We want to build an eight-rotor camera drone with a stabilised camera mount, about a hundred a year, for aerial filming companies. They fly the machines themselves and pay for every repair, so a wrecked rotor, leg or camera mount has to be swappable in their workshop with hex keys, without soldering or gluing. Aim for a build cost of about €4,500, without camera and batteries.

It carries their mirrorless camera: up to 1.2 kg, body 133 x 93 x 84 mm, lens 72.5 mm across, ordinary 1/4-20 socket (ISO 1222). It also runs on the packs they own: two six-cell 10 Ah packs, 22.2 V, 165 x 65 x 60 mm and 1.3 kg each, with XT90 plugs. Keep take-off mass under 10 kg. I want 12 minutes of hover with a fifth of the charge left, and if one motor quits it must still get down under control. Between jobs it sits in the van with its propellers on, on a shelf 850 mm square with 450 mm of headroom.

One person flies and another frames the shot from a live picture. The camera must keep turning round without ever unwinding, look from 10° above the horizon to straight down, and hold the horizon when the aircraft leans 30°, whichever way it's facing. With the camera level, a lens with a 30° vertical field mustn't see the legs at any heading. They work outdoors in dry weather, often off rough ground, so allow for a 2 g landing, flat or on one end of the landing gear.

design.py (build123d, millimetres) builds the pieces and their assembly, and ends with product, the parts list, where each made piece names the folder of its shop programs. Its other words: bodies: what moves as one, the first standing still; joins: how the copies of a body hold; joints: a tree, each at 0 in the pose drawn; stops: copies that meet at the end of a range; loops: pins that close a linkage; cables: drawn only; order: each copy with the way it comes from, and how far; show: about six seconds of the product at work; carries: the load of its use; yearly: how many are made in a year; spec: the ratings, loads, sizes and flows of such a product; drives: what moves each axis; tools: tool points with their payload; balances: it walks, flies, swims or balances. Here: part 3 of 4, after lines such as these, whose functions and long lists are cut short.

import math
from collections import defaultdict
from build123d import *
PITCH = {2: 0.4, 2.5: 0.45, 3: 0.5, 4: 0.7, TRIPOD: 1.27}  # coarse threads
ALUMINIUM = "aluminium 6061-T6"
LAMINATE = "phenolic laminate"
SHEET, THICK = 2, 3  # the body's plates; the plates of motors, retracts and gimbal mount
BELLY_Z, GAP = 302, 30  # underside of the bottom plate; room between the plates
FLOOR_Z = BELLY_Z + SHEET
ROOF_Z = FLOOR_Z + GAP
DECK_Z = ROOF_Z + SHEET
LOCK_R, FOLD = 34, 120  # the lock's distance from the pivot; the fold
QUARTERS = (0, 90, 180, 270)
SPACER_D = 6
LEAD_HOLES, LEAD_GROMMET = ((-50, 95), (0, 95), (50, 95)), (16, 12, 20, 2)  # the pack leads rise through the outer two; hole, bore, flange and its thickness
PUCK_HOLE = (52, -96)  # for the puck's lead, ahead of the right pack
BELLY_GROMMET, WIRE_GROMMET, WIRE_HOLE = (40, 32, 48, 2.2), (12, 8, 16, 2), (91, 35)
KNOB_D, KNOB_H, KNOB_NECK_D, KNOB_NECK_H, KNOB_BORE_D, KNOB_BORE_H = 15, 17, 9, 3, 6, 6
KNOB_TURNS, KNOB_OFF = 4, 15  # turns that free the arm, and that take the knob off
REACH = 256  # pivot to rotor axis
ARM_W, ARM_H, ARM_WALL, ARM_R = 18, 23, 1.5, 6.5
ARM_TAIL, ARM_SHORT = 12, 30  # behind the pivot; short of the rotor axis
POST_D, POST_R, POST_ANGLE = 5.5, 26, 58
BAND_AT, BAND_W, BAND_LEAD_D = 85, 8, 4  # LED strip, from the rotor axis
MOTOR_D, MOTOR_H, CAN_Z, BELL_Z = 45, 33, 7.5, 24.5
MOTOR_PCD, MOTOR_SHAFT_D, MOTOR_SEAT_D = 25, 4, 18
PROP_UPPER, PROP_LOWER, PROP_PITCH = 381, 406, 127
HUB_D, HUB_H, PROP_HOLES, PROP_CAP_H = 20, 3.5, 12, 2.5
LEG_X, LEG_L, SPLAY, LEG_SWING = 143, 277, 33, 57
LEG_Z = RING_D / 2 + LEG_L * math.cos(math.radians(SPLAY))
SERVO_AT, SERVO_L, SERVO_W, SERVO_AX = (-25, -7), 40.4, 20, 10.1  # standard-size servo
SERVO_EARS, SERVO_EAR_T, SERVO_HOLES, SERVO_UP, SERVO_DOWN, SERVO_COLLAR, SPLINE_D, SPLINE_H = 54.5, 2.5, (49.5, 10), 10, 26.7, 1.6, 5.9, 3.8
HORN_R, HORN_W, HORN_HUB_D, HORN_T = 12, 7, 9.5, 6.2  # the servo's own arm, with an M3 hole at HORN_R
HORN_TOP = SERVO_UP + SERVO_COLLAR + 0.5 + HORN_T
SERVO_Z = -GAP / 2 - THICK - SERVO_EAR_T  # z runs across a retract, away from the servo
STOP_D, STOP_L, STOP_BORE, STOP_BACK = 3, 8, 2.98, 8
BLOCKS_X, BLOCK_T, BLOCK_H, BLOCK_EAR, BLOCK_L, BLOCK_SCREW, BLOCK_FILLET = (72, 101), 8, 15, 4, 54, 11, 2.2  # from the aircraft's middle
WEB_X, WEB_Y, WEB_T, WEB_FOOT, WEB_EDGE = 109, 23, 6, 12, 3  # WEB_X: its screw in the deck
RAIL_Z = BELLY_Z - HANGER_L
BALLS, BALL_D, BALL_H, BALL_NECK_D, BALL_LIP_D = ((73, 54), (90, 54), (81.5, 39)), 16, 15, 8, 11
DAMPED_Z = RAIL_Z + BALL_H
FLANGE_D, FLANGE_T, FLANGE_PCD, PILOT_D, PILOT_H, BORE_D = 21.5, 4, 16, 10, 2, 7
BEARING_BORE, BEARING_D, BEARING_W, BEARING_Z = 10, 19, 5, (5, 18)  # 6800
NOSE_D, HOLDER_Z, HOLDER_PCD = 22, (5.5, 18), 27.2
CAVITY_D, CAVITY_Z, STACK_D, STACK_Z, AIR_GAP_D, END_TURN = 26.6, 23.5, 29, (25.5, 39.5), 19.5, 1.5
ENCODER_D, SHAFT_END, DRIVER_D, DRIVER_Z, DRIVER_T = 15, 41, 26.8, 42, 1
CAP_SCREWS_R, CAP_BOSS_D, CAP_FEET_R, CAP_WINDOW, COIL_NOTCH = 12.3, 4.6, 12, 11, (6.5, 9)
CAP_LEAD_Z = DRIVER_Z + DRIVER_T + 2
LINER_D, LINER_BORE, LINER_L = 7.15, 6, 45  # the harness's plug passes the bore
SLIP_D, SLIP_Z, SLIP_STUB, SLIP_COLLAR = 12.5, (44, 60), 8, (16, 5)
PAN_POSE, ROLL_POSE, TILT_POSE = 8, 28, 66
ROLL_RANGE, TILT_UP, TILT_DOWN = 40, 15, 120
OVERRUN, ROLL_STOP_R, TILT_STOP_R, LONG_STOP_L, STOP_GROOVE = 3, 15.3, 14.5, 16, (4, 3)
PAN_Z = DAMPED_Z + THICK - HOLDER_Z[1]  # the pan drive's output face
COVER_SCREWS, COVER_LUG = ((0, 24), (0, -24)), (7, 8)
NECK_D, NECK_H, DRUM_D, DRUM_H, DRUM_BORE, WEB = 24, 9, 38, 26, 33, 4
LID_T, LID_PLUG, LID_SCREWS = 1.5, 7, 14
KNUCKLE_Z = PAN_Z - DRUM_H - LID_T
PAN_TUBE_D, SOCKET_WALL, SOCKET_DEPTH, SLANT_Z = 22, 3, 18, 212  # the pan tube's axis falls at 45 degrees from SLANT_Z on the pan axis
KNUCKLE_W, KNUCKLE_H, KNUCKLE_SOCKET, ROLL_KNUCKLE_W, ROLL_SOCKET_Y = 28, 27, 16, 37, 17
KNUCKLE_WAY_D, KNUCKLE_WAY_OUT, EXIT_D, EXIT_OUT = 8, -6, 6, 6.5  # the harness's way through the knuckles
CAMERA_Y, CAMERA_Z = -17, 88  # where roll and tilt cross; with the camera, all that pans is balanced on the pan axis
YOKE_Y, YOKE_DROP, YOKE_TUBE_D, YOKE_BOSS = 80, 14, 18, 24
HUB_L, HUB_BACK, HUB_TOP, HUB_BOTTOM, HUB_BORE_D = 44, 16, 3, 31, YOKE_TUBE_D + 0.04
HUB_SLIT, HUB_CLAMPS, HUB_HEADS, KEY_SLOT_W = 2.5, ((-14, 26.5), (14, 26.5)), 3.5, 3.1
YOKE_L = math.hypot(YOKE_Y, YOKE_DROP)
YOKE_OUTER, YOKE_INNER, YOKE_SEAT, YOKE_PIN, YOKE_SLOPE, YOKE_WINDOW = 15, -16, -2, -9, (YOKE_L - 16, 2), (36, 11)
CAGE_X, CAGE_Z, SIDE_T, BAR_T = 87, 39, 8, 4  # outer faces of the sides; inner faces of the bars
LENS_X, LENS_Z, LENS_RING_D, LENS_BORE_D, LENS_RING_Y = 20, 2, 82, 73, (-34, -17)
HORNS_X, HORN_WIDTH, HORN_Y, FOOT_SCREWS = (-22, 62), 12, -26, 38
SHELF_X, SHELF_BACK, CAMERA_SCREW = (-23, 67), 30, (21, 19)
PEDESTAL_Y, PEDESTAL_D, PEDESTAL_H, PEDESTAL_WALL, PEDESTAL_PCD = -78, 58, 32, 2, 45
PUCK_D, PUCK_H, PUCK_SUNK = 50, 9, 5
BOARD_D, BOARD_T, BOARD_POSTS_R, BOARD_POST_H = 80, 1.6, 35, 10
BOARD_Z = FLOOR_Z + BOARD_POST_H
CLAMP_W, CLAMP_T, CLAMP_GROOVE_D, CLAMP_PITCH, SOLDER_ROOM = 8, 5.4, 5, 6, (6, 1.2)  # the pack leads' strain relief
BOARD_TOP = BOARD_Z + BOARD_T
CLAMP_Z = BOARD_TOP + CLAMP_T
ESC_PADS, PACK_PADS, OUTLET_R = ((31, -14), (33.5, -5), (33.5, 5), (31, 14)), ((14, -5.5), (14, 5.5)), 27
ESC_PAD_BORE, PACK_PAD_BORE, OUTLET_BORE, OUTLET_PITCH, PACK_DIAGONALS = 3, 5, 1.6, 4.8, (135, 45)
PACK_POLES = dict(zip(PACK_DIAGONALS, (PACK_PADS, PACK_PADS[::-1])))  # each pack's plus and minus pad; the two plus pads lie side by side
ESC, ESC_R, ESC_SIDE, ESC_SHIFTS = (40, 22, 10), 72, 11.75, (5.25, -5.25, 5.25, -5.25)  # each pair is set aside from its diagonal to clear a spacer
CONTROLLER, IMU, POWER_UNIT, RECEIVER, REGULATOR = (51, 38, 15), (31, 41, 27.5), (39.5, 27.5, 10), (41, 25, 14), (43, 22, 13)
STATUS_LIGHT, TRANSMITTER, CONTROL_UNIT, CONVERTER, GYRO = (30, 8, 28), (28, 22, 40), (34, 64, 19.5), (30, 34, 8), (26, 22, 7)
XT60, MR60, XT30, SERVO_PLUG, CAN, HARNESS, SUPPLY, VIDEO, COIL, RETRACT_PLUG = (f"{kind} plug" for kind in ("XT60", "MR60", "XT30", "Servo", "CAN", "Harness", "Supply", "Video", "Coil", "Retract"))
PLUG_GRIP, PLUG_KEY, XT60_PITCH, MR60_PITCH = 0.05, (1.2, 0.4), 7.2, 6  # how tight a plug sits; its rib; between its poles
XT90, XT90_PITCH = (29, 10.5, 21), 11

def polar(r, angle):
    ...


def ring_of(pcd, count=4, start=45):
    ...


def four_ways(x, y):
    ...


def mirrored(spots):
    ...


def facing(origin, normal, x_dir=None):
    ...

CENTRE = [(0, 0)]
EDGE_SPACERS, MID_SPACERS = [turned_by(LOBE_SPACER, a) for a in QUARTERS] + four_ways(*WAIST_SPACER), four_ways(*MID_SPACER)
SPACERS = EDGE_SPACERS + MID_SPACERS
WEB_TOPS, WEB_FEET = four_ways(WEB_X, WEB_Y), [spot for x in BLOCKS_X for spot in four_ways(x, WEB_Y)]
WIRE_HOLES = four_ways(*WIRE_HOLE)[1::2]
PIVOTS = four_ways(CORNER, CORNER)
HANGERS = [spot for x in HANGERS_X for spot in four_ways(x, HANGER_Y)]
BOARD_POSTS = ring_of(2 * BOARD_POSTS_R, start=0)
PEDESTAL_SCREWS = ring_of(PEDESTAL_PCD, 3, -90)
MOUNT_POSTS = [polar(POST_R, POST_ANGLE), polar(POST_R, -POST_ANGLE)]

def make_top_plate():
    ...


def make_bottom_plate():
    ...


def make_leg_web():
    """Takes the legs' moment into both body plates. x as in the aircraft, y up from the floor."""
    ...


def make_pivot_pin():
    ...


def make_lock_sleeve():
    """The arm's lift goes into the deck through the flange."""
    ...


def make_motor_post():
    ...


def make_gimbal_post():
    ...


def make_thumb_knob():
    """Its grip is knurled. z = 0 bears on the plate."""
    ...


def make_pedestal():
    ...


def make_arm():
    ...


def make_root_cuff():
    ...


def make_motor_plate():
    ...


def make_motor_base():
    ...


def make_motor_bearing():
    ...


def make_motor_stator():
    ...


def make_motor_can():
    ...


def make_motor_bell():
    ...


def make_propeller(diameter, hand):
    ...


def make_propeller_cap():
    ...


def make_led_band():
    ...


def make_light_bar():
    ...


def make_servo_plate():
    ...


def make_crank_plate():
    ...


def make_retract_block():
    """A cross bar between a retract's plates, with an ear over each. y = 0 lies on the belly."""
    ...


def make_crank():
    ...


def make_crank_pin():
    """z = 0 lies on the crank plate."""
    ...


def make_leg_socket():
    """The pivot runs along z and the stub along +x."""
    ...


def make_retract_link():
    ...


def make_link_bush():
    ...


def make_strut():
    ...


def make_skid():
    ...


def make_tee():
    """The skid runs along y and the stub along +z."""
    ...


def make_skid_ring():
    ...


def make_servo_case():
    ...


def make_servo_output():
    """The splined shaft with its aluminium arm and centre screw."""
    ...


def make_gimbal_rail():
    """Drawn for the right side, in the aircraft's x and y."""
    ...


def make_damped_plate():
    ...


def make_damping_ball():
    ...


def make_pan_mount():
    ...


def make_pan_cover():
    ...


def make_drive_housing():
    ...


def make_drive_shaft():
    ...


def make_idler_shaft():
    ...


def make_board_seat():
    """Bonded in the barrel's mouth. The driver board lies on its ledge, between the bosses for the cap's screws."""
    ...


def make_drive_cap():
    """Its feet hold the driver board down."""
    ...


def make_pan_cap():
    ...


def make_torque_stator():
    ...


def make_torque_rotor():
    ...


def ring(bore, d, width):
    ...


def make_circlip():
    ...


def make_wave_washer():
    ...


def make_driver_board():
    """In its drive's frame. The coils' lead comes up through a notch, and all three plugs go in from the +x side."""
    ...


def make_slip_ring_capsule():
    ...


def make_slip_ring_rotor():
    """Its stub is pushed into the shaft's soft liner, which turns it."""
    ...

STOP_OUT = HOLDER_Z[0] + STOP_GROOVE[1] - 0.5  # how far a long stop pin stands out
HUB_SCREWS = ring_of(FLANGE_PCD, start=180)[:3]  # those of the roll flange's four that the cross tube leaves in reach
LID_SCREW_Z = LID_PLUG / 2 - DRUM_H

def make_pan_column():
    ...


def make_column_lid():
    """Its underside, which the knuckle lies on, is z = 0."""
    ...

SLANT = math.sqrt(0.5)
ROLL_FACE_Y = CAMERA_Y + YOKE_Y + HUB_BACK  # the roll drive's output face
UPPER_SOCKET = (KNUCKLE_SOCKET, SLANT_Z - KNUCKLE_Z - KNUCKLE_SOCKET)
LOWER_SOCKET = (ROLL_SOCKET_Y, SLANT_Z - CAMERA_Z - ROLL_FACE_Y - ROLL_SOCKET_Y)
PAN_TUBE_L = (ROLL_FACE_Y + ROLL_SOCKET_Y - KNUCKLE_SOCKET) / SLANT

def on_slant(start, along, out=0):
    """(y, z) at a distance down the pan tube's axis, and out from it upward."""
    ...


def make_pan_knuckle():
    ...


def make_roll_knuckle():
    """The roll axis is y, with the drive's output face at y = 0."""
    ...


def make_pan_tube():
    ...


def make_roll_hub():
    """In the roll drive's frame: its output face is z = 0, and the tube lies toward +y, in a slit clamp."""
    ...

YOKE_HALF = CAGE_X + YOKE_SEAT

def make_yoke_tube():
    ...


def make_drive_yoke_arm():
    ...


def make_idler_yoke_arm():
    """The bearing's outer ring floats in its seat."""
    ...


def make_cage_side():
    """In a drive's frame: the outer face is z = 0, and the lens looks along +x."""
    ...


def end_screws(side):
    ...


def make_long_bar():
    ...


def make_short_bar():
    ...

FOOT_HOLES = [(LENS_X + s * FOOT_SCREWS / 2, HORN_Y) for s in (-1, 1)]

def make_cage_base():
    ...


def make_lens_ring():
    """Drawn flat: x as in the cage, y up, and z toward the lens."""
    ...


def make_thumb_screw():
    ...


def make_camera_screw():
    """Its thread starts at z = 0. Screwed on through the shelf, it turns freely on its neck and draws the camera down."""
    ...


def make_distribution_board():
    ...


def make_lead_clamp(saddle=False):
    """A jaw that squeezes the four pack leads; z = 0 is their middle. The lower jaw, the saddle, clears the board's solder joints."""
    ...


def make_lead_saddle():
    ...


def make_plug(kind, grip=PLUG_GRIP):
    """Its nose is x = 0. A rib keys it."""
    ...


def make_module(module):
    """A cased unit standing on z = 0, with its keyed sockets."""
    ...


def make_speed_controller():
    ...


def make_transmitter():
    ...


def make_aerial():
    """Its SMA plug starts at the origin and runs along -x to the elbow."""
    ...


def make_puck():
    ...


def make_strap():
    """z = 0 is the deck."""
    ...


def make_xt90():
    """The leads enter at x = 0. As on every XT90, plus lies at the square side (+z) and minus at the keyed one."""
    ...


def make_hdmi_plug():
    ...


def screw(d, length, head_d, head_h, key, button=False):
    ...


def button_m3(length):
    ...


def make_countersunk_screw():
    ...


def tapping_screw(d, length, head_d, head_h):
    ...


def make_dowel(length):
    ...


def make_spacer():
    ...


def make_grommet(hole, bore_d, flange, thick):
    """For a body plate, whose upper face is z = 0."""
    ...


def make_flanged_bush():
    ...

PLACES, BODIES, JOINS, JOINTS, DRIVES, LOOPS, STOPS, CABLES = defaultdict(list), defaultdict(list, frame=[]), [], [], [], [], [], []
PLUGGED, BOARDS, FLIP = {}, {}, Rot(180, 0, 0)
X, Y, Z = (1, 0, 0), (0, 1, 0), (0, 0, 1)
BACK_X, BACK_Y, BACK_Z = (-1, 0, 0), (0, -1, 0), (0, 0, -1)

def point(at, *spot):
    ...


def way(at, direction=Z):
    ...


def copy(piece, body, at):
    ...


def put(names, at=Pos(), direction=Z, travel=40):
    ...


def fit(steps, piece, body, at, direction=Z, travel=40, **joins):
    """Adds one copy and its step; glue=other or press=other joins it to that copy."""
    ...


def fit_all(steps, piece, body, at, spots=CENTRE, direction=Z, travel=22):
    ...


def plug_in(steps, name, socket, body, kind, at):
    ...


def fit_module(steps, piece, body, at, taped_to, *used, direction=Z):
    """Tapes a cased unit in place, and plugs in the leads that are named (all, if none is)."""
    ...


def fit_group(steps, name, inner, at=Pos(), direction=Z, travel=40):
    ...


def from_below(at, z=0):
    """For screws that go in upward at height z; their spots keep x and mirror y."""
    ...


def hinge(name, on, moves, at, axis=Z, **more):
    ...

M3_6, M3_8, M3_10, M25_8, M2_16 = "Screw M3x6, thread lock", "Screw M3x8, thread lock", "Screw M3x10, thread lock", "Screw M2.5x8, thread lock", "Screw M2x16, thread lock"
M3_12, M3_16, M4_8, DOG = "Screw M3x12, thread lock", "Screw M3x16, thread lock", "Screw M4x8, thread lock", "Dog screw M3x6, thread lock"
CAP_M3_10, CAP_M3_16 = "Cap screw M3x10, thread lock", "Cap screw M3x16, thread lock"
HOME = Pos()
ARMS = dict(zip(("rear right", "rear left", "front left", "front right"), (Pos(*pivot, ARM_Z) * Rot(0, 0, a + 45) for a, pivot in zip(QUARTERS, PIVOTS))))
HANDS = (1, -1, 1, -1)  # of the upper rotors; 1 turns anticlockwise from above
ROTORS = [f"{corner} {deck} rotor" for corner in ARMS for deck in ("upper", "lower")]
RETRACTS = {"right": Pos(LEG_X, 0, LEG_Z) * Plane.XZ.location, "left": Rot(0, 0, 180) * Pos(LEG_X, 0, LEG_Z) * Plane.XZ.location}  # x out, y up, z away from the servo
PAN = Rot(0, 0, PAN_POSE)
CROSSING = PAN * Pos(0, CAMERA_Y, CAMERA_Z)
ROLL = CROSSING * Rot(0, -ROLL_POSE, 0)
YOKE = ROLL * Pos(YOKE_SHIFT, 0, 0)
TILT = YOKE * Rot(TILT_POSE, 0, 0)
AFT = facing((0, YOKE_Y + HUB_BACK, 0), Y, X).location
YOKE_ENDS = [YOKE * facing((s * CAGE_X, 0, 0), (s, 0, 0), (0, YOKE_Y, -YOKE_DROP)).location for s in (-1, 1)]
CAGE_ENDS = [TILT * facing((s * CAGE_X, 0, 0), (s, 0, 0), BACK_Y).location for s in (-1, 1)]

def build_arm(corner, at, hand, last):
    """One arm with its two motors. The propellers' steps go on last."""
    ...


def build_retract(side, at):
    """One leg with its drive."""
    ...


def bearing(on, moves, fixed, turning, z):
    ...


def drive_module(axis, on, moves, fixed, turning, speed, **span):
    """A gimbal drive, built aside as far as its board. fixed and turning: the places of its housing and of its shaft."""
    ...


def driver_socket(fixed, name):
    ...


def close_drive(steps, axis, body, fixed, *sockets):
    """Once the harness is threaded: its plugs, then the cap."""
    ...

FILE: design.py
def build_cage():
    steps, under = [], from_below(TILT, -CAGE_Z - BAR_T)
    base = fit(steps, "Cage base", "cage", TILT * Pos(0, 0, -CAGE_Z - BAR_T))
    for end in CAGE_ENDS:
        steps.append(put(side := copy("Cage side", "cage", end), TILT))
    fit(steps, "Long stop pin", "cage", CAGE_ENDS[1] * Pos(0, TILT_STOP_R, STOP_OUT - LONG_STOP_L), travel=10, press=side)
    steps.append(put(copy("Lens ring", "cage", TILT * Pos(0, LENS_RING_Y[1], 0) * Plane.XZ.location), TILT))
    fit_all(steps, M25_8, "cage", under, mirrored(end_screws(-1) + end_screws(1) + FOOT_HOLES))
    for piece in ("Long bar", "Short bar"):
        fit(steps, piece, "cage", TILT * Pos(0, 0, CAGE_Z))
    top = TILT * Pos(0, 0, CAGE_Z + BAR_T)
    fit_all(steps, M25_8, "cage", top, end_screws(-1) + end_screws(1) + [(HORNS_X[1], HORN_Y)])
    fit(steps, "Thumb screw", "cage", top * Pos(HORNS_X[0], HORN_Y, 0))
    fit_all(steps, "Camera screw", "cage", under, mirrored([CAMERA_SCREW]))
    fit_module(steps, "Gyro unit", "cage", GYRO_AT, base)
    fit_module(steps, "Video converter", "cage", CONVERTER_AT, base)
    idler = []
    shaft = fit(idler, "Idler shaft", "cage", CAGE_ENDS[1])
    idler.append(put(rings := bearing("yoke", "cage", YOKE_ENDS[1], CAGE_ENDS[1], HOLDER_Z[0]), CAGE_ENDS[1]))
    fit_group(steps, "idler", idler, CAGE_ENDS[1])
    JOINS.append([rings[1], shaft, "press"])
    fit_all(steps, M25_8, "cage", from_below(CAGE_ENDS[1], -WEB), ring_of(FLANGE_PCD))
    return steps


def pin_tube(steps, piece, body, at, half):
    """Two screws, from +x and -x of at, whose tips stand in a tube's holes."""
    for s in (-1, 1):
        fit_all(steps, piece, body, at * facing((s * half, 0, 0), (s, 0, 0)).location)


def build_gimbal_arm():
    """All that hangs from the pan column."""
    steps, knuckle_at = [], PAN * Pos(0, 0, KNUCKLE_Z)
    upper = fit(steps, "Pan knuckle", "pan arm", knuckle_at)
    lid = fit(steps, "Column lid", "pan arm", knuckle_at)
    fit(steps, "Lid grommet", "pan arm", knuckle_at * Pos(0, 0, -PILOT_H), travel=15, press=lid)
    fit_all(steps, M25_8, "pan arm", knuckle_at * Pos(0, 0, WEB), four_ways(LID_SCREWS / 2, LID_SCREWS / 2))
    slant = knuckle_at * facing((0, *UPPER_SOCKET), (0, SLANT, -SLANT), X).location
    tube_ = fit(steps, "Pan tube", "pan arm", slant, glue=upper)
    steps.append(put(lower := copy("Roll knuckle", "pan arm", PAN * Pos(0, ROLL_FACE_Y, CAMERA_Z)), slant))
    JOINS.append([lower, tube_, "glue"])
    pin_tube(steps, M25_8, "pan arm", slant * Pos(0, 0, SOCKET_DEPTH / 2), KNUCKLE_W / 2)
    pin_tube(steps, CAP_M3_10, "pan arm", slant * Pos(0, 0, PAN_TUBE_L - SOCKET_DEPTH / 2), ROLL_KNUCKLE_W / 2)
    fixed, turning = ROLL_DRIVE, ROLL * AFT
    fit(steps, "Long stop pin", "pan arm", fixed * Pos(-ROLL_STOP_R, 0, HOLDER_Z[0] - STOP_OUT), BACK_Z, 10, press=lower)
    fit_group(steps, "roll drive", drive_module("roll", "pan arm", "yoke", fixed, turning * Rot(0, 0, 45), 30, range=[ROLL_POSE - ROLL_RANGE, ROLL_POSE + ROLL_RANGE]), fixed)
    fit_all(steps, M2_16, "pan arm", from_below(fixed, HOLDER_Z[0]), ring_of(HOLDER_PCD))
    hub = fit(steps, "Roll hub", "yoke", turning, BACK_Z)
    fit_all(steps, M25_8, "yoke", from_below(turning, -WEB), mirrored(HUB_SCREWS), travel=35)
    close_drive(steps, "roll", "pan arm", fixed, "in", "out")
    cross = fit(steps, "Yoke tube", "yoke", YOKE * facing((-YOKE_HALF, YOKE_Y, -YOKE_DROP), X, BACK_Z).location, travel=130, clamp=hub)
    front = -HUB_BACK - YOKE_BOSS / 2
    fit_all(steps, M3_6, "yoke", from_below(turning, front), [(0, -YOKE_DROP)])
    fit_all(steps, CAP_M3_16, "yoke", from_below(turning, front + HUB_HEADS), mirrored(HUB_CLAMPS))
    left, right = YOKE_ENDS
    fit(steps, "Drive yoke arm", "yoke", left, glue=cross)
    fit_group(steps, "tilt drive", drive_module("tilt", "yoke", "cage", left, CAGE_ENDS[0], 130, range=[TILT_POSE - TILT_DOWN, TILT_POSE + TILT_UP]), left)
    fit_all(steps, M2_16, "yoke", from_below(left, HOLDER_Z[0]), ring_of(HOLDER_PCD))
    fit_group(steps, "camera cage", build_cage(), ROLL, X, 15)
    fit_all(steps, M25_8, "cage", from_below(CAGE_ENDS[0], -WEB), ring_of(FLANGE_PCD))
    close_drive(steps, "tilt", "yoke", left, "in", "out")
    fit(steps, "Idler yoke arm", "yoke", right, glue=cross)  # it slides over its bearing, which lines it up while the bond cures
    for end in YOKE_ENDS:
        pin_tube(steps, M25_8, "yoke", end * Pos(YOKE_L, 0, YOKE_PIN) * Rot(0, 0, 90), YOKE_BOSS / 2)
    return steps


def build_gimbal():
    steps, top = [], DAMPED_Z + THICK
    plate = fit(steps, "Damped plate", "frame", Pos(0, 0, DAMPED_Z))
    for turn in (HOME, Rot(0, 0, 180)):
        balls = fit_all(steps, "Damping ball", "frame", turn * Pos(0, 0, RAIL_Z), [(x, s * y) for x, y in BALLS for s in (-1, 1)], BACK_Z)
        rail = fit(steps, "Gimbal rail", "frame", turn * Pos(0, 0, RAIL_Z - THICK), BACK_Z, 15)
        JOINS.extend([ball, other, "snap"] for ball in balls for other in (plate, rail))
    turning = PAN * Pos(0, 0, PAN_Z)
    fit_group(steps, "pan drive", drive_module("pan", "frame", "pan arm", PAN_DRIVE, turning, 130), PAN_DRIVE)
    fit(steps, "Pan mount", "frame", PAN_DRIVE, BACK_Z)
    fit_all(steps, M2_16, "frame", from_below(PAN_DRIVE, HOLDER_Z[0]), ring_of(HOLDER_PCD))
    close_drive(steps, "pan", "frame", PAN_DRIVE)
    fit(steps, "Pan cover", "frame", Pos(0, 0, top))
    plug_in(steps, BOARDS["pan"], "in", "frame", *driver_socket(PAN_DRIVE, "in"))
    fit_all(steps, "Tapping screw", "frame", from_below(HOME, DAMPED_Z), COVER_SCREWS)
    fit_module(steps, "Gimbal control unit", "frame", CONTROL_AT, plate)
    fit(steps, "Pan column", "pan arm", turning, BACK_Z)
    fit_all(steps, M25_8, "pan arm", from_below(turning, -WEB), ring_of(FLANGE_PCD), travel=35)
    fit_group(steps, "gimbal arm", build_gimbal_arm(), direction=BACK_Z, travel=20)
    for a in QUARTERS:
        fit_all(steps, M25_8, "pan arm", turning * facing((*polar(DRUM_D / 2, a), LID_SCREW_Z), (*polar(1, a), 0)).location)
    fit_module(steps, "Receiver", "frame", CAMERA_RECEIVER_AT, rail, "gimbal", direction=BACK_Y)
    return steps


PAN_DRIVE, ROLL_DRIVE = Pos(0, 0, PAN_Z) * Rot(0, 0, 180), CROSSING * AFT * Rot(0, 0, -90)  # each drive's harness comes in on +x
CONTROL_AT = Pos(-43, 0, DAMPED_Z + THICK)
GYRO_AT, CONVERTER_AT = (from_below(TILT * Pos(*spot), -CAGE_Z - BAR_T) for spot in ((-8, 8), (50, 12)))
CAMERA_RECEIVER_AT = facing((-85, 12, RAIL_Z - THICK - RECEIVER[1] / 2), X, Y).location
ESCS_AT = [Rot(0, 0, a + 45) * Pos(ESC_R, shift + s * ESC_SIDE, FLOOR_Z) for a, shift in zip(QUARTERS, ESC_SHIFTS) for s in (1, -1)]  # upper motor's, lower motor's
CONTROLLER_AT, IMU_AT, POWER_UNIT_AT, RECEIVER_AT, STATUS_AT = (Pos(x, y, FLOOR_Z) for x, y in ((0, 86.5), (0, -70), (-75, 0), (75, 0), (0, -110.5)))
REGULATORS_AT = [Rot(0, 0, a) * from_below(Pos(0, -92, 0), BELLY_Z) for a in (0, 180)]
TRANSMITTER_AT = from_below(Pos(-115, 42, 0), BELLY_Z)
AERIAL_AT = TRANSMITTER_AT * Pos(-TRANSMITTER[0] / 2, 0, 28) * FLIP
PLUGS_AT = [Pos(-81, 93, DECK_Z + 17) * Rot(0, 0, 180) * Rot(0, 10, 0), Pos(48, 120, DECK_Z + 13) * Rot(0, 0, 90) * Rot(-60, 0, 0)]
HDMI_AT = Pos(52, 18, 42) * Rot(0, -28, 0)


def eased(corners, turns=KNOB_TURNS):
    return {f"{corner} {side} knob": 360 * turns for corner in corners for side in ("upper", "lower")}

def build_aircraft():
    steps, last = [], []
    belly, floor, deck = from_below(HOME, BELLY_Z), Pos(0, 0, FLOOR_Z), Pos(0, 0, DECK_Z)
    bottom = fit(steps, "Bottom plate", "frame", Pos(0, 0, BELLY_Z))
    for piece, spots in (("Belly grommet", CENTRE), ("Wire grommet", WIRE_HOLES)):
        JOINS.extend([name, bottom, "snap"] for name in fit_all(steps, piece, "frame", floor, spots))
    spacers = fit_all(steps, "Spacer", "frame", floor, SPACERS)
    fit_all(steps, "Pivot pin", "frame", floor, PIVOTS)
    fit_all(steps, M3_8, "frame", belly, mirrored(SPACERS + PIVOTS))
    fit_all(steps, "Board post", "frame", floor, BOARD_POSTS)
    fit_all(steps, M3_6, "frame", belly, BOARD_POSTS)
    fit(steps, "Distribution board", "frame", Pos(0, 0, BOARD_Z))
    fit_all(steps, M3_6, "frame", Pos(0, 0, BOARD_TOP), BOARD_POSTS[3:])
    for k, at in enumerate(ESCS_AT):  # each is plugged up, and then pressed down on its tape
        fit_module(inner := [], "Speed controller", "frame", at, bottom)
        fit_group(steps, f"speed controller {k + 1}", inner)
    fit(steps, "Lead saddle", "frame", Pos(0, 0, CLAMP_Z) * Rot(0, 180, 0), BACK_Z)
    fit(steps, "Lead clamp", "frame", Pos(0, 0, CLAMP_Z))
    fit_all(steps, M3_16, "frame", Pos(0, 0, CLAMP_Z + CLAMP_T), BOARD_POSTS[:3])
    fit_all(steps, "Gimbal post", "frame", Pos(0, 0, RAIL_Z), HANGERS, BACK_Z)
    fit_all(steps, M3_8, "frame", floor, HANGERS)
    for side, at in RETRACTS.items():
        fit_group(steps, f"{side} retract", build_retract(side, at), direction=BACK_Z, travel=70)
        for y in (-WEB_Y, WEB_Y):
            fit(steps, "Leg web", "frame", at * Pos(-LEG_X, FLOOR_Z - LEG_Z, y), Y)
    fit_all(steps, M3_12, "frame", from_below(HOME, BELLY_Z - BLOCK_EAR), WEB_FEET)
    for piece, at, *used in (("Regulator", REGULATORS_AT[0]), ("Video regulator", REGULATORS_AT[1]), ("Flight controller", CONTROLLER_AT), ("Inertial unit", IMU_AT),
                             ("Power unit", POWER_UNIT_AT), ("Receiver", RECEIVER_AT, "controller", "retracts"), ("Status light", STATUS_AT), ("Video transmitter", TRANSMITTER_AT)):
        fit_module(steps, piece, "frame", at, bottom, *used)
    fit(steps, "Aerial", "frame", AERIAL_AT, BACK_X)
    for k, (corner, at) in enumerate(ARMS.items()):
        fit_group(steps, f"{corner} boom", build_arm(corner, at, HANDS[k], last))
    lid = []
    top = fit(lid, "Top plate", "frame", Pos(0, 0, ROOF_Z))
    for piece, spot in (("Lead grommet", LEAD_HOLES[0]), ("Lead grommet", LEAD_HOLES[2]), ("Wire grommet", PUCK_HOLE)):
        fit(lid, piece, "frame", deck * Pos(*spot), travel=10, snap=top)
    pedestal = fit(lid, "Pedestal", "frame", deck * Pos(0, PEDESTAL_Y, 0))
    fit_all(lid, "Tapping screw", "frame", from_below(Pos(0, PEDESTAL_Y, 0), ROOF_Z), mirrored(PEDESTAL_SCREWS))
    fit(lid, "GPS compass puck", "frame", deck * Pos(0, PEDESTAL_Y, PEDESTAL_H - PUCK_SUNK), glue=pedestal)  # foam tape
    lid.append({"put": [strap := copy("Battery strap", "frame", deck)], "in_place": "threaded"})
    JOINS.append([strap, top, "tie"])  # threaded through two slots and closed by its hooks
    fit_group(steps, "deck", lid)
    fit_all(steps, M3_8, "frame", deck, EDGE_SPACERS + PIVOTS + WEB_TOPS)
    fit_all(steps, "Countersunk screw M3x8, thread lock", "frame", deck, MID_SPACERS)
    for k, (corner, at) in enumerate(ARMS.items()):
        # Each screw is locked in its knob and turns freely in the sleeve.
        for side, name, plate in ((HOME, f"{corner} upper knob", top), (FLIP, f"{corner} lower knob", bottom)):
            seat, inner = at * side * Pos(LOCK_R, 0, GAP / 2 + SHEET), []
            knob = fit(inner, "Thumb knob", name, seat)
            stem, = fit_all(inner, "Knob screw M3x20, thread lock", name, seat * Pos(0, 0, KNOB_H - KNOB_BORE_H), travel=30)
            fit_group(steps, name, inner, seat, travel=15)
            hinge(name, f"{corner} arm", name, seat, type="screw", pitch=PITCH[3], range=[0, 360 * KNOB_OFF], comes_out=True, holds_by=[knob, plate])
        # The knobs are eased, the next arm is swung half way, and the propellers are set across their arms.
        following = list(ARMS)[(k + 1) % 4]
        clear = {f"{c} {d} rotor": s * 45 for c in (corner, following) for d, s in (("upper", -1), ("lower", 1))}
        clear[f"{corner} lower rotor"] += 15 * HANDS[k]
        hinge(f"{corner} fold", "frame", f"{corner} arm", at, range=[0, FOLD], holds_by=[knob, bottom], after={**eased((corner, following)), **clear, f"{following} fold": FOLD / 2})
        STOPS.append({"joint": f"{corner} fold", "at": 0, "between": [f"Root cuff-{k + 1}", spacers[k]]})
        STOPS.append({"joint": f"{corner} fold", "at": FOLD, "between": [stem, bottom]})
    fit_group(steps, "gimbal", build_gimbal(), direction=BACK_Z, travel=70)
    fit_all(steps, M3_8, "frame", from_below(HOME, RAIL_Z - THICK), HANGERS)
    for at in PLUGS_AT:
        steps.append(put(copy("Battery plug", "frame", at)))
    fit(steps, "HDMI plug", "camera plug", HDMI_AT, BACK_Z, 10)
    JOINTS.append({"name": "camera plug", "type": "ball", "on": "cage", "moves": "camera plug", "at": point(HDMI_AT), "axis": way(HDMI_AT), "slack": True})
    return steps + last


ORDER = build_aircraft()
JOINTS.sort(key=lambda joint: [word in joint["name"] for word in ("fold", "pan", "roll", "tilt")], reverse=True)


# ---------------------------------------------------------------- cables

RED_LEAD, BLACK_LEAD, GREY_LEAD = "#d8262c rubber", "black rubber", "grey rubber"
PACK_D, SUPPLY_D, PHASE_D, TWIN_D, SERVO_LEAD_D = 5.5, 3.5, 2.6, 3, 1.6  # 10, 14, 16, 2 x 18 and 22 AWG
BUS_D, SIGNAL_D, LIGHT_D, COIL_LEAD_D, AERIAL_WIRE_D = 2.2, 1.8, 1.2, 0.6, 1  # round leads of 4, 3, 2, 1 and 1 cores; the in-line plugs of the lights and of the servos' adapters are left out
HARNESS_D, HDMI_D = 2.6, 3.2  # round: two 24 AWG cores, a CAN pair and a micro coax; a slim HDMI lead
BEND = 3.2  # a lead's least radius, in diameters
ESC_Z, OVER_Z = FLOOR_Z + ESC[2] / 2, ROOF_Z - 4  # OVER_Z: where leads cross the body
BESIDE_PINS, BOW = 5.75, 38  # in an arm, between its wall and the pins; how far the slack at a fold stands out, held in one bow


def lead(d, finish, *runs, bend=None):
    """A cable along straight runs with rounded corners. A run is (body, place, corner, corner, ...)."""
    bodies, spots = zip(*[(body, Vector(point(at, *spot))) for body, at, *corners in runs for spot in corners])
    legs = [b - a for a, b in zip(spots, spots[1:])]
    wanted = [0] + [(bend or BEND * d) * math.tan(math.radians(a.get_angle(b)) / 2) for a, b in zip(legs, legs[1:])] + [0]
    share = [min(1, leg.length / (a + b + 1e-6)) for leg, a, b in zip(legs, wanted, wanted[1:])]
    cut = [w * min(share[max(k - 1, 0):k + 1]) for k, w in enumerate(wanted)]
    through = []
    for k, leg in enumerate(legs):
        along = leg.normalized()
        for body, spot in ((bodies[k], spots[k] + along * cut[k]), (bodies[k + 1], spots[k + 1] - along * cut[k + 1])):
            if not through or (spot - Vector(through[-1][1])).length > 1:
                through.append([body, [round(v, 3) for v in spot], [round(v, 4) for v in along]])
    CABLES.append({"d": d, "finish": finish, "through": through})


def side_by_side(d, cores, *runs, bend=None):
    """Leads that take one way; cores gives each one's finish and its shift in every run's place."""
    for finish, shift in cores:
        lead(d, finish, *[(body, at * Pos(*shift), *corners) for body, at, *corners in runs], bend=bend)


def via(*corners):
    return "frame", HOME, *corners


def out_of(module, socket, straight=8, *then, pole=0):
    """From a plug's back, straight out and on by corners in the plug's frame."""
    return *PLUGGED[module, socket], (0, pole, 0), (straight, pole, 0), *then


def into(module, socket, straight=8, *before, pole=0):
    return *PLUGGED[module, socket], *before, (straight, pole, 0), (0, pole, 0)


def slack_bow(diagonal, reach, height):
    """Between the speed controllers and an arm's tail, on the side that the tail folds to."""
    return "frame", diagonal, *[(ESC_R + ESC[0] / 2 + out, -reach, height) for out in (15, 33)]


def wire_arm(number, corner, at):
    """Supply, signal and three phases for each of an arm's two motors, and its lights."""
    body, diagonal, near, tip = f"{corner} arm", Rot(0, 0, QUARTERS[number] + 45), ESC_R - ESC[0] / 2, REACH - ARM_SHORT
    for s, side, motor, pads in ((1, HOME, 2 * number + 1, ESC_PADS[2:]), (-1, FLIP, 2 * number + 2, ESC_PADS[:2])):
        esc = f"Speed controller-{motor}"
        for finish, pad, pole in zip((RED_LEAD, BLACK_LEAD), pads, (XT60_PITCH / 2, -XT60_PITCH / 2)):
            lead(SUPPLY_D, finish, ("frame", diagonal, (*pad, BOARD_Z)), into(esc, "supply", 6.5, pole=pole))
        lead(SIGNAL_D, GREY_LEAD, ("frame", diagonal, (near + 3, 9 * s, FLOOR_Z + ESC[2]), (near + 3, 9 * s, OVER_Z)),
             into("Flight controller-1", f"motor {motor}", 4, (12, 0, OVER_Z - FLOOR_Z - CONTROLLER[2] / 2)))
        for k in (-1, 0, 1):
            rise = (PHASE_D + 0.2) * k
            lead(PHASE_D, BLACK_LEAD, out_of(esc, "motor", 9, pole=s * k * MR60_PITCH), slack_bow(diagonal, BOW - 8 * s, ESC_Z + 5 + s * (rise + 4.2)),
                 (body, at * side, (-ARM_TAIL - 3.3 * PHASE_D, BESIDE_PINS, rise), (tip - 3 - k / 2, BESIDE_PINS, rise), (tip + 8.5, rise - 0.8, ARM_H / 2 + THICK + 3.7)))
    nook = 5.2, 6  # in the arm's corner, above the phases
    to_band = (REACH - BAND_AT - 20, *nook), (REACH - BAND_AT - 3, 0, 5), (REACH - BAND_AT, 0, ARM_H / 2 + 0.1)
    to_bar = (tip, *nook), (REACH - 10, 9, -4), (REACH + MOUNT_POSTS[0][0] + POST_D / 2, 9, -4)
    for s, side, end in [(1, HOME, to_band)] + [(-1, FLIP, to_bar)] * corner.startswith("rear"):
        lead(LIGHT_D, RED_LEAD, ("frame", diagonal, (OUTLET_R, s, BOARD_Z), *[(u, ESC_SHIFTS[number], ESC_Z + s) for u in (OUTLET_R + 8, near + ESC[0] + 15)]), slack_bow(diagonal, BOW, ESC_Z + 5 + 3 * s),
             (body, at * side, (-ARM_TAIL - 4.5 * LIGHT_D, *nook), *end))


def through_belly(angle):
    """From the board's outlet at that angle, down through the belly's grommet and out again over the pan cover."""
    return "frame", Rot(0, 0, angle), (OUTLET_R, 0, BOARD_Z), (12, 0, BOARD_Z - 3.2), (12, 0, BELLY_Z - 7.2), (OUTLET_R + 5, 0, BELLY_Z - 7.2)


def wire_supply():
    for at, angle, (x, y), s in zip(PLUGS_AT, PACK_DIAGONALS, LEAD_HOLES[::2], (-1, 1)):
        for finish, (u, v), pin in zip((RED_LEAD, BLACK_LEAD), PACK_POLES[angle], (XT90_PITCH / 2, -XT90_PITCH / 2)):
            beside = x - math.copysign(PACK_D / 2, v)
            above = (beside, y, DECK_Z + 23 + 0.3 * pin) if s < 0 else (beside, y + 2.5, DECK_Z + 17)
            lead(PACK_D, finish, ("frame", Rot(0, 0, angle), (u, v, BOARD_TOP), *[(r, math.copysign(CLAMP_PITCH / 2, v), CLAMP_Z) for r in (u + 10, 70)]),
                 via((beside, y, ESC_Z + 8), above), ("frame", at, (0, 0, pin)), bend=3 * PACK_D)
    for angle, regulator in ((270, "Regulator-1"), (90, "Video regulator-1")):
        lead(TWIN_D, RED_LEAD, through_belly(angle), into(regulator, "pack", 12), bend=3 * TWIN_D)
    lead(TWIN_D, RED_LEAD, via((-OUTLET_R, 0, BOARD_Z), (-31, -6, ESC_Z)), (*PLUGGED["Power unit-1", "pack"], (0, 0, 0)))
    lead(TWIN_D, BLACK_LEAD, through_belly(0), via((32, 44, 288), (-14, 62, 274)), into("Gimbal control unit-1", "pack", 22), bend=3 * TWIN_D)


def wire_control():
    x, y = WIRE_HOLE
    lead(BUS_D, GREY_LEAD, out_of("Power unit-1", "controller"), via((-104, 8, 328), (-38, 56, 329), (-38, 96.5, 328)), into("Flight controller-1", "power"))
    lead(SIGNAL_D, GREY_LEAD, out_of("Receiver-1", "controller", 7), via((106, 8, 328), (39, 56, 329), (39, 91.5, 328)), into("Flight controller-1", "receiver", 7))
    lead(BUS_D, GREY_LEAD, out_of("Flight controller-1", "inertial"), via((-36, 84, 331.3), (-18, 40, 331.3), (-31, -50, 331.3)), into("Inertial unit-1", "controller", 11))
    lead(BUS_D, GREY_LEAD, (*PLUGGED["Inertial unit-1", "light"], (0, 0, 0)), into("Status light-1", "bus", 5))
    lead(TWIN_D, BLACK_LEAD, via((8, -101, 370), (14, -112, 371), (30, -110, 358), (*PUCK_HOLE, 345), (*PUCK_HOLE, 321)), into("Inertial unit-1", "puck", 14))
    lead(BUS_D, GREY_LEAD, out_of("Power unit-1", "gimbal"), via((-104, -5, 330), (-x, y, 330), (-x, y, 290), (-45.5, 52, 286)), into("Gimbal control unit-1", "bus", 14))
    cores = [(finish, (0, 0, k * SERVO_LEAD_D)) for k, finish in enumerate((BLACK_LEAD, RED_LEAD, GREY_LEAD), -1)]
    side_by_side(SERVO_LEAD_D, cores, out_of("Receiver-2", "gimbal"), via((-53, -47, 226)), into("Gimbal control unit-1", "receiver"))
    for out, low in ((-91, 203), (-94, 206)):  # its two wire aerials, looped up to the rail
        lead(AERIAL_WIRE_D, BLACK_LEAD, via((-80, out / 2 + 42, RAIL_Z - THICK - RECEIVER[1]), (-81, out / 2 + 40, low), (out, -14, low + 10), (-93, -28, RAIL_Z - THICK)))
    lead(SIGNAL_D, BLACK_LEAD, out_of("Receiver-1", "retracts", 7), via((106, -5, 327), (x, -y, 327), (x, -y, 284), (80, -66, 268), (62, -68, 242), (44, -68, 239), (26, -66, 254)),
         into("Regulator-1", "signal", 9), bend=30)
    top = FLOOR_Z + RECEIVER[2]
    for start, (u, v), tip in ((82, (x, -y - 2.5), ((113, -47, 287), (113, -47, 250))), (86, (x + 2, -y - 2), ((120, -35, 280), (120, -72, 280)))):
        lead(AERIAL_WIRE_D, BLACK_LEAD, via((start, -9, top), (start, -9, top + 4), (u, v, top + 4), (u, v, BELLY_Z - 10), *tip))
    # The servos' leads hang in loops before the gimbal.
    top, (x, y) = LEG_Z + SERVO_AT[1] + SERVO_L - SERVO_AX, (LEG_X + SERVO_AT[0], SERVO_DOWN - SERVO_Z - 5)
    shifts = (0, -1, 0), (1, 0.6, 0), (-0.8, 0.6, 0.3)
    side_by_side(SERVO_LEAD_D, zip((RED_LEAD, BLACK_LEAD, GREY_LEAD), shifts), via((-x, -y, top), (-x, -y, 288), (-66, -62, 280), (-40, -72, 246), (-4, -74, 235), (30, -76, 252)), into("Regulator-1", "first", 12), bend=40)
    side_by_side(SERVO_LEAD_D, zip((GREY_LEAD, BLACK_LEAD, GREY_LEAD), shifts), via((x, y, top), (x, y, 286), (88, 38, 276), (86, -66, 272), (62, -68, 243), (28, -79, 233), (-6, -79, 241), (-38, -79, 256)),
                 into("Regulator-1", "second", 12), bend=40)
    # Video
    lead(BUS_D, RED_LEAD, out_of("Video regulator-1", "first", 25), into("Video transmitter-1", "supply", 30), bend=20)
    lead(BUS_D, BLACK_LEAD, out_of("Gimbal control unit-1", "video", 12), via((-72, 50, 276)), into("Video transmitter-1", "video", 12))


def wire_gimbal():
    """The harness goes from plug to plug, and twists in the hollow shafts of roll and tilt."""
    ring_z, left, unit_ = PAN_Z + SLIP_Z[1] - 3, YOKE_ENDS[0], "Gimbal control unit-1"
    knuckle, over = PAN * Pos(0, ROLL_FACE_Y, CAMERA_Z) * Rot(0, 0, 90), on_slant(LOWER_SOCKET, 9, EXIT_OUT)  # x runs aft
    meet, under = KNUCKLE_Z + sum(on_slant(UPPER_SOCKET, 0, KNUCKLE_WAY_OUT)), -CAGE_Z - BAR_T - CONVERTER[2] / 2

    def harness(*runs):
        lead(HARNESS_D, BLACK_LEAD, *runs, bend=3 * HARNESS_D)

    def aft(y, z):
        return y, 0, z

    def down_the_shaft(axis):
        return out_of(BOARDS[axis], "out", 7.6, (7.6, 0, -15))

    harness(out_of(BOARDS["pan"], "in", 19), via((-34, -46, ring_z - 12)), into(unit_, "pan", 11))
    harness(via((-SLIP_D / 2, 0, ring_z), (-32, 0, ring_z), (-43, -50, ring_z - 7)), into(unit_, "slip ring", 15))
    harness(("pan arm", PAN * Rot(0, 0, 90), aft(0, PAN_Z + SLIP_Z[0] - SLIP_STUB), aft(0, meet), aft(20, meet - 20)),
            ("pan arm", knuckle, aft(*on_slant(LOWER_SOCKET, -15, EXIT_OUT)), aft(*over)), into(BOARDS["roll"], "in", over[1] - 15))
    harness(down_the_shaft("roll"), ("yoke", ROLL * AFT, (0, 0, -13), (-40, -1, -15)),
            ("yoke", left, (YOKE_L - 14, 0, -30), (YOKE_L - 14, 0, 3.5), (42, 0, 3.5)), into(BOARDS["tilt"], "in", 14))
    harness(down_the_shaft("tilt"), ("cage", TILT, (17 - CAGE_X, 0, 0), (17 - CAGE_X, 0, under)), into("Gyro unit-1", "harness", 15))
    harness(out_of("Gyro unit-1", "converter"), into("Video converter-1", "gyro"))
    lead(HDMI_D, BLACK_LEAD, ("cage", TILT, (48, 29, under), (48, 39, under), (68, 39, under), (68, -4, under)), ("camera plug", HDMI_AT, (0, 0, 9), (0, 0, 0)), bend=3 * HDMI_D)
    for axis, body, at in (("pan", "frame", PAN_DRIVE), ("roll", "pan arm", ROLL_DRIVE), ("tilt", "yoke", left)):
        for k in (-1, 0, 1):
            x, y = COIL_NOTCH[0] - k, COIL_NOTCH[1] + k
            lead(COIL_LEAD_D, RED_LEAD, (body, at, (x, y, STACK_Z[1] + END_TURN), (x, y, CAP_LEAD_Z)), (*PLUGGED[BOARDS[axis], "coils"], (0, k, 0)))


for index, arm_place in enumerate(ARMS.items()):
    wire_arm(index, *arm_place)
wire_supply()
wire_control()
wire_gimbal()


def copies(name, piece):
    return [at * piece for at in PLACES[name]]


if __name__ == "__main__":
    housing = make_drive_housing()
    assembly = Compound(children=[
        *copies("Top plate", make_top_plate()),  # Top plate
        *copies("Bottom plate", make_bottom_plate()),  # Bottom plate
        *copies("Pivot pin", make_pivot_pin()),  # Pivot pin
        *copies("Thumb knob", make_thumb_knob()),  # Thumb knob
        *copies("Pedestal", make_pedestal()),  # Pedestal
        *copies("Arm", make_arm()),  # Arm
        *copies("Root cuff", make_root_cuff()),  # Root cuff
        *copies("Lock sleeve", make_lock_sleeve()),  # Lock sleeve
        *copies("Motor plate", make_motor_plate()),  # Motor plate
        *copies("Motor post", make_motor_post()),  # Motor post
        *copies("Leg web", make_leg_web()),  # Leg web
        *copies("Servo plate", make_servo_plate()),  # Servo plate
        *copies("Crank plate", make_crank_plate()),  # Crank plate
        *copies("Crank pin", make_crank_pin()),  # Crank pin
        *copies("Crank", make_crank()),  # Crank
        *copies("Retract block", make_retract_block()),  # Retract block
        *copies("Retract link", make_retract_link()),  # Retract link
        *copies("Link bush", make_link_bush()),  # Link bush
        *copies("Leg socket", make_leg_socket()),  # Leg socket
        *copies("Strut", make_strut()),  # Strut
        *copies("Tee", make_tee()),  # Tee
        *copies("Skid", make_skid()),  # Skid
        *copies("Gimbal post", make_gimbal_post()),  # Gimbal post
        *copies("Gimbal rail", make_gimbal_rail()),  # Gimbal rail
        *copies("Damped plate", make_damped_plate()),  # Damped plate
        *copies("Pan mount", make_pan_mount()),  # Pan mount
        *copies("Pan cover", make_pan_cover()),  # Pan cover
        *copies("Drive housing", housing),  # Drive housing
        *copies("Tilt drive housing", housing),  # Tilt drive housing
        *copies("Drive shaft", make_drive_shaft()),  # Drive shaft
        *copies("Idler shaft", make_idler_shaft()),  # Idler shaft
        *copies("Board seat", make_board_seat()),  # Board seat
        *copies("Drive cap", make_drive_cap()),  # Drive cap
        *copies("Pan cap", make_pan_cap()),  # Pan cap
        *copies("Pan column", make_pan_column()),  # Pan column
        *copies("Column lid", make_column_lid()),  # Column lid
        *copies("Pan knuckle", make_pan_knuckle()),  # Pan knuckle
        *copies("Pan tube", make_pan_tube()),  # Pan tube
        *copies("Roll knuckle", make_roll_knuckle()),  # Roll knuckle
        *copies("Roll hub", make_roll_hub()),  # Roll hub
        *copies("Yoke tube", make_yoke_tube()),  # Yoke tube
        *copies("Drive yoke arm", make_drive_yoke_arm()),  # Drive yoke arm
        *copies("Idler yoke arm", make_idler_yoke_arm()),  # Idler yoke arm
        *copies("Cage side", make_cage_side()),  # Cage side
        *copies("Cage base", make_cage_base()),  # Cage base
        *copies("Long bar", make_long_bar()),  # Long bar
        *copies("Short bar", make_short_bar()),  # Short bar
        *copies("Lens ring", make_lens_ring()),  # Lens ring
        *copies("Distribution board", make_distribution_board()),  # Distribution board
        *copies("Lead saddle", make_lead_saddle()),  # Lead saddle
        *copies("Lead clamp", make_lead_clamp()),  # Lead clamp
        *copies("Motor base", make_motor_base()),  # Motor base
        *copies("Motor stator", make_motor_stator()),  # Motor stator
        *copies("Motor bearing", make_motor_bearing()),  # Motor bearing
        *copies("Motor can", make_motor_can()),  # Motor can
        *copies("Motor bell", make_motor_bell()),  # Motor bell
        *copies("Propeller 15x5 CCW", make_propeller(PROP_UPPER, 1)),  # Propeller 15x5 CCW
        *copies("Propeller 15x5 CW", make_propeller(PROP_UPPER, -1)),  # Propeller 15x5 CW
        *copies("Propeller 16x5 CCW", make_propeller(PROP_LOWER, 1)),  # Propeller 16x5 CCW
        *copies("Propeller 16x5 CW", make_propeller(PROP_LOWER, -1)),  # Propeller 16x5 CW
        *copies("Propeller cap", make_propeller_cap()),  # Propeller cap
        *copies("Speed controller", make_speed_controller()),  # Speed controller
        *copies("Servo case", make_servo_case()),  # Servo case
        *copies("Servo arm", make_servo_output()),  # Servo arm
        *copies("Gimbal motor stator", make_torque_stator()),  # Gimbal motor stator
        *copies("Gimbal motor rotor", make_torque_rotor()),  # Gimbal motor rotor
        *copies("Encoder ring", ring(BEARING_BORE + 0.02, ENCODER_D, SHAFT_END - STACK_Z[1])),  # Encoder ring
        *copies("Driver board", make_driver_board()),  # Driver board
        *copies("Slip ring capsule", make_slip_ring_capsule()),  # Slip ring capsule
        *copies("Slip ring rotor", make_slip_ring_rotor()),  # Slip ring rotor
        *copies("Bearing outer ring", ring(13.4, BEARING_D, BEARING_W)),  # Bearing outer ring
        *copies("Bearing inner ring", ring(BEARING_BORE, 12.9, BEARING_W)),  # Bearing inner ring
        *copies("Cable liner", ring(LINER_BORE, LINER_D, LINER_L)),  # Cable liner
        *copies("Lid grommet", ring(LINER_BORE, LINER_D, PILOT_H + LID_T + LID_PLUG)),  # Lid grommet
        *copies("Wave washer", make_wave_washer()),  # Wave washer
        *copies("Belly grommet", make_grommet(*BELLY_GROMMET)),  # Belly grommet
        *copies("Wire grommet", make_grommet(*WIRE_GROMMET)),  # Wire grommet
        *copies("Lead grommet", make_grommet(*LEAD_GROMMET)),  # Lead grommet
        *copies("Circlip", make_circlip()),  # Circlip
        *copies("Flanged bush", make_flanged_bush()),  # Flanged bush
        *copies("Damping ball", make_damping_ball()),  # Damping ball
        *copies("Skid ring", make_skid_ring()),  # Skid ring
        *copies("Spacer", make_spacer()),  # Spacer
        *copies("Board post", ring(3, SPACER_D, BOARD_POST_H)),  # Board post
        *copies("Thumb screw", make_thumb_screw()),  # Thumb screw
        *copies("Camera screw", make_camera_screw()),  # Camera screw
        *copies("Flight controller", make_module("Flight controller")),  # Flight controller
        *copies("Inertial unit", make_module("Inertial unit")),  # Inertial unit
        *copies("Power unit", make_module("Power unit")),  # Power unit
        *copies("Status light", make_module("Status light")),  # Status light
        *copies("GPS compass puck", make_puck()),  # GPS compass puck
        *copies("Receiver", make_module("Receiver")),  # Receiver
        *copies("Regulator", make_module("Regulator")),  # Regulator
        *copies("Video regulator", make_module("Video regulator")),  # Video regulator
        *copies("Video transmitter", make_transmitter()),  # Video transmitter
        *copies("Aerial", make_aerial()),  # Aerial
        *copies("Gimbal control unit", make_module("Gimbal control unit")),  # Gimbal control unit
        *copies("Video converter", make_module("Video converter")),  # Video converter
        *copies("Gyro unit", make_module("Gyro unit")),  # Gyro unit
        *copies("XT60 plug", make_plug(XT60)),  # XT60 plug
        *copies("MR60 plug", make_plug(MR60)),  # MR60 plug
        *copies("XT30 plug", make_plug(XT30)),  # XT30 plug
        *copies("Servo plug", make_plug(SERVO_PLUG)),  # Servo plug
        *copies("CAN plug", make_plug(CAN)),  # CAN plug
        *copies("Harness plug", make_plug(HARNESS)),  # Harness plug
        *copies("Supply plug", make_plug(SUPPLY)),  # Supply plug
        *copies("Video plug", make_plug(VIDEO)),  # Video plug
        *copies("Coil plug", make_plug(COIL)),  # Coil plug
        *copies("Retract plug", make_plug(RETRACT_PLUG)),  # Retract plug
        *copies("HDMI plug", make_hdmi_plug()),  # HDMI plug
        *copies("Battery plug", make_xt90()),  # Battery plug
        *copies("Battery strap", make_strap()),  # Battery strap
        *copies("LED band", make_led_band()),  # LED band
        *copies("Light bar", make_light_bar()),  # Light bar
        *copies("Screw M3x6, thread lock", button_m3(6)),  # Screw M3x6, thread lock
        *copies("Screw M3x8, thread lock", button_m3(8)),  # Screw M3x8, thread lock
        *copies("Screw M3x10, thread lock", button_m3(10)),  # Screw M3x10, thread lock
        *copies("Screw M3x12, thread lock", button_m3(12)),  # Screw M3x12, thread lock
        *copies("Screw M3x16, thread lock", button_m3(16)),  # Screw M3x16, thread lock
        *copies("Countersunk screw M3x8, thread lock", make_countersunk_screw()),  # Countersunk screw M3x8, thread lock
        *copies("Screw M4x8, thread lock", screw(4, 8, 7.6, 2.2, 2.5, button=True)),  # Screw M4x8, thread lock
        *copies("Dog screw M3x6, thread lock", screw(3, 6, 5.5, 3, 2.5)),  # Dog screw M3x6, thread lock
        *copies("Cap screw M3x10, thread lock", screw(3, 10, 5.5, 3, 2.5)),  # Cap screw M3x10, thread lock
        *copies("Cap screw M3x16, thread lock", screw(3, 16, 5.5, 3, 2.5)),  # Cap screw M3x16, thread lock
        *copies("Screw M2.5x8, thread lock", screw(2.5, 8, 4.7, 1.4, 1.5, button=True)),  # Screw M2.5x8, thread lock
        *copies("Screw M2x16, thread lock", screw(2, 16, 3.8, 2, 1.5)),  # Screw M2x16, thread lock
        *copies("Knob screw M3x20, thread lock", screw(3, 20, 5.5, 3, 2.5)),  # Knob screw M3x20, thread lock
        *copies("Tapping screw", tapping_screw(2.9, 9.5, 5.5, 2.4)),  # Tapping screw
        *copies("Small tapping screw", tapping_screw(2.2, 6.5, 4.2, 1.8)),  # Small tapping screw
        *copies("Stop pin", make_dowel(STOP_L)),  # Stop pin
        *copies("Long stop pin", make_dowel(LONG_STOP_L)),  # Long stop pin
    ])


def made(folder, material, finish):
    return {"folder": folder, "material": material, "finish": finish}


def unit(name, material, finish, grams, **more):
    return {"bought": name, "material": material, "finish": finish, "grams": grams, **more}


def thread(d, start, end, male=False):
    return {"male": male, "d": d, "pitch": PITCH[d], "from": list(start), "to": list(end)}


CARBON, BLACK, GUNMETAL, RED = "#1d1e21 plastic", "black anodised", "dark grey anodised", "red anodised"
MOTOR = "brushless outrunner motor 4014, 400 KV, 22.2 V, 30 A, shaft 4"
SERVO = "hobby servo standard 60 g, digital, 180 deg, 2 N m, with potentiometer and aluminium arm"
TORQUE_MOTOR = "frameless torque motor 29 x 14, bore 10, 24 V, stall 0.3 N m, a third of it continuous"
SLIP_RING = "capsule slip ring 12.5 x 16, 8 ways, 2 A"
TRANSMITTER_UNIT = "video transmitter 5.8 GHz, 1.5 W, 12 V, with SMA aerial"
LEVEL = {"roll": ROLL_POSE, "tilt": TILT_POSE}


def spin(turns):
    return {rotor: 360 * turns for rotor in ROTORS}


def every(names, joint, value):
    return {f"{name} {joint}": value for name in names}


product = {
    "name": "Coaxial octocopter drone with camera gimbal",
    "yearly": 100,
    "pieces": {
        "Top plate": made("top_plate", LAMINATE, CARBON),
        "Bottom plate": made("bottom_plate", LAMINATE, CARBON),
        "Pivot pin": made("pivot_pin", "stainless steel 303", "stainless steel"),
        "Thumb knob": made("thumb_knob", ALUMINIUM, RED),
        "Pedestal": made("pedestal", "PA12", "black plastic"),
        "Arm": made("arm", LAMINATE, CARBON),

        "Root cuff": made("root_cuff", "PA12", CARBON),
        "Lock sleeve": made("lock_sleeve", ALUMINIUM, BLACK),
        "Motor plate": made("motor_plate", LAMINATE, CARBON),
        "Motor post": made("motor_post", ALUMINIUM, BLACK),
        "Leg web": made("leg_web", ALUMINIUM, BLACK),
        "Servo plate": made("servo_plate", ALUMINIUM, BLACK),
        "Crank plate": made("crank_plate", ALUMINIUM, BLACK),
        "Crank pin": made("crank_pin", "stainless steel 303", "stainless steel"),
        "Crank": made("crank", "brass C360", "brass"),
        "Retract block": made("retract_block", ALUMINIUM, BLACK),
        "Retract link": made("retract_link", ALUMINIUM, BLACK),
        "Link bush": made("link_bush", "brass C360", "brass"),
        "Leg socket": made("leg_socket", ALUMINIUM, BLACK),
        "Strut": made("strut", LAMINATE, CARBON),
        "Tee": made("tee", ALUMINIUM, BLACK),
        "Skid": made("skid", "carbon fibre", CARBON),
        "Gimbal post": made("gimbal_post", ALUMINIUM, RED),
        "Gimbal rail": made("gimbal_rail", LAMINATE, CARBON),
        "Damped plate": made("damped_plate", LAMINATE, CARBON),
        "Pan mount": made("pan_mount", ALUMINIUM, BLACK),
        "Pan cover": made("pan_cover", "PA12", "black plastic"),
        "Drive housing": made("drive_housing", ALUMINIUM, BLACK),
        "Tilt drive housing": made("drive_housing", ALUMINIUM, "aluminium"),
        "Drive shaft": made("drive_shaft", "aluminium 7075-T6", BLACK),
        "Idler shaft": made("idler_shaft", "aluminium 7075-T6", BLACK),
        "Board seat": made("board_seat", "PA12", "black plastic"),
        "Drive cap": made("drive_cap", "PA12", "black plastic"),
        "Pan cap": made("pan_cap", "PA12", "black plastic"),
        "Pan column": made("pan_column", ALUMINIUM, BLACK),
        "Column lid": made("column_lid", ALUMINIUM, BLACK),
        "Pan knuckle": made("pan_knuckle", ALUMINIUM, BLACK),
        "Pan tube": made("pan_tube", LAMINATE, CARBON),
        "Roll knuckle": made("roll_knuckle", ALUMINIUM, BLACK),
        "Roll hub": made("roll_hub", ALUMINIUM, BLACK),
        "Yoke tube": made("yoke_tube", LAMINATE, CARBON),
        "Drive yoke arm": made("drive_yoke_arm", ALUMINIUM, BLACK),
        "Idler yoke arm": made("idler_yoke_arm", ALUMINIUM, BLACK),
        "Cage side": made("cage_side", ALUMINIUM, GUNMETAL),
        "Cage base": made("cage_base", ALUMINIUM, GUNMETAL),
        "Long bar": made("long_bar", ALUMINIUM, GUNMETAL),
        "Short bar": made("short_bar", ALUMINIUM, GUNMETAL),
        "Lens ring": made("lens_ring", ALUMINIUM, GUNMETAL),
        "Distribution board": made("distribution_board", "FR4", "green"),
        "Lead saddle": made("lead_saddle", "PA12", "black plastic"),
        "Lead clamp": made("lead_clamp", "PA12", "black plastic"),
        "Motor base": unit(MOTOR, "aluminium", "aluminium", 24, threads=[thread(3, (*spot, 0), (*spot, 5)) for spot in ring_of(MOTOR_PCD)]),
        "Motor stator": unit(MOTOR, "copper on silicon steel", "copper", 96),
        "Motor bearing": unit(MOTOR, "bearing steel", "steel", 2),
        "Motor can": unit(MOTOR, "steel with neodymium magnets", "black paint", 31),
        "Motor bell": unit(MOTOR, "aluminium and steel", "aluminium", 15, threads=[thread(3, (*spot, MOTOR_H), (*spot, MOTOR_H - 5)) for spot in ring_of(PROP_HOLES, 2, 0)]),
        "Propeller 15x5 CCW": unit("carbon propeller 15 x 5 in, anticlockwise", "carbon fibre", "#2c2b2a plastic", 24),
        "Propeller 15x5 CW": unit("carbon propeller 15 x 5 in, clockwise", "carbon fibre", "#2c2b2a plastic", 24),
        "Propeller 16x5 CCW": unit("carbon propeller 16 x 5 in, anticlockwise", "carbon fibre", "#2c2b2a plastic", 27),
        "Propeller 16x5 CW": unit("carbon propeller 16 x 5 in, clockwise", "carbon fibre", "#2c2b2a plastic", 27),
        "Propeller cap": unit("propeller cover plate 20 mm, holes 12 apart", "aluminium", "aluminium", 2),
        "Speed controller": unit("brushless speed controller 40 A, 6S", "sleeved board", "black plastic", 35),
        "Servo case": unit(SERVO, "pa6, glass-filled", "black plastic", 58),
        "Servo arm": unit(SERVO, "aluminium", BLACK, 5, threads=[thread(3, (HORN_R, 0, HORN_TOP), (HORN_R, 0, HORN_TOP - HORN_T))]),
        "Gimbal motor stator": unit(TORQUE_MOTOR, "copper on silicon steel", "copper", 38),
        "Gimbal motor rotor": unit(TORQUE_MOTOR, "steel ring with neodymium magnets", "nickel", 22),
        "Encoder ring": unit("magnetic encoder ring 15 x 10, absolute", "bonded ferrite", "dark grey plastic", 1),
        "Driver board": unit("gimbal servo driver board 24 V 3 A with encoder reader, 27 mm", "FR4", "green", 3),
        "Slip ring capsule": unit(SLIP_RING, "plastic", "black plastic", 4),
        "Slip ring rotor": unit(SLIP_RING, "plastic with gold rings", "brass", 2),
        "Bearing outer ring": {"bought": "BEARING 6800"},
        "Bearing inner ring": {"bought": "BEARING 6800"},
        "Cable liner": unit("silicone grommet sleeve for a 7 mm bore, 45 long", "silicone", "black rubber", 0.6),
        "Lid grommet": unit("silicone grommet sleeve for a 7 mm bore, 10.5 long", "silicone", "black rubber", 0.15),
        "Wave washer": unit("wave spring washer for bearing 626, 18.6 x 15.3 x 0.25, 25 N", "spring steel", "bright steel", 0.172, flexible=True),
        "Belly grommet": unit("rubber grommet for a 40 mm hole, 40 x 32, 2 mm panel", "rubber", "black rubber", 6.93, flexible=True),
        "Wire grommet": unit("rubber grommet for a 12 mm hole, 12 x 8, 2 mm panel", "rubber", "black rubber", 0.95, flexible=True),
        "Lead grommet": unit("rubber grommet for a 16 mm hole, 16 x 12, 2 mm panel", "rubber", "black rubber", 1.27, flexible=True),
        "Circlip": unit("shaft circlip DIN 471 10 x 1, groove 9.6 x 1.1", "spring steel", "blackened spring steel", 0.43, flexible=True),
        "Flanged bush": unit("flanged plain bush 6 x 8 x 6, flange 12, plastic", "filled pa6 with solid lubricant", "dark grey plastic", 0.28),
        "Damping ball": unit("gimbal damping ball 16 x 15, neck 8 x 3", "rubber", "black rubber", 2),
        "Skid ring": unit("skid buffer ring 20 x 20, for 12 mm tube", "rubber EPDM", "black rubber", 4.5),
        "Spacer": unit("aluminium round spacer M3 x 30, threaded, outside 6", "aluminium", BLACK, 1.82, threads=[thread(3, (0, 0, 0), (0, 0, GAP))]),
        "Board post": unit("aluminium round spacer M3 x 10, threaded, outside 6", "aluminium", BLACK, 0.61, threads=[thread(3, (0, 0, 0), (0, 0, BOARD_POST_H))]),
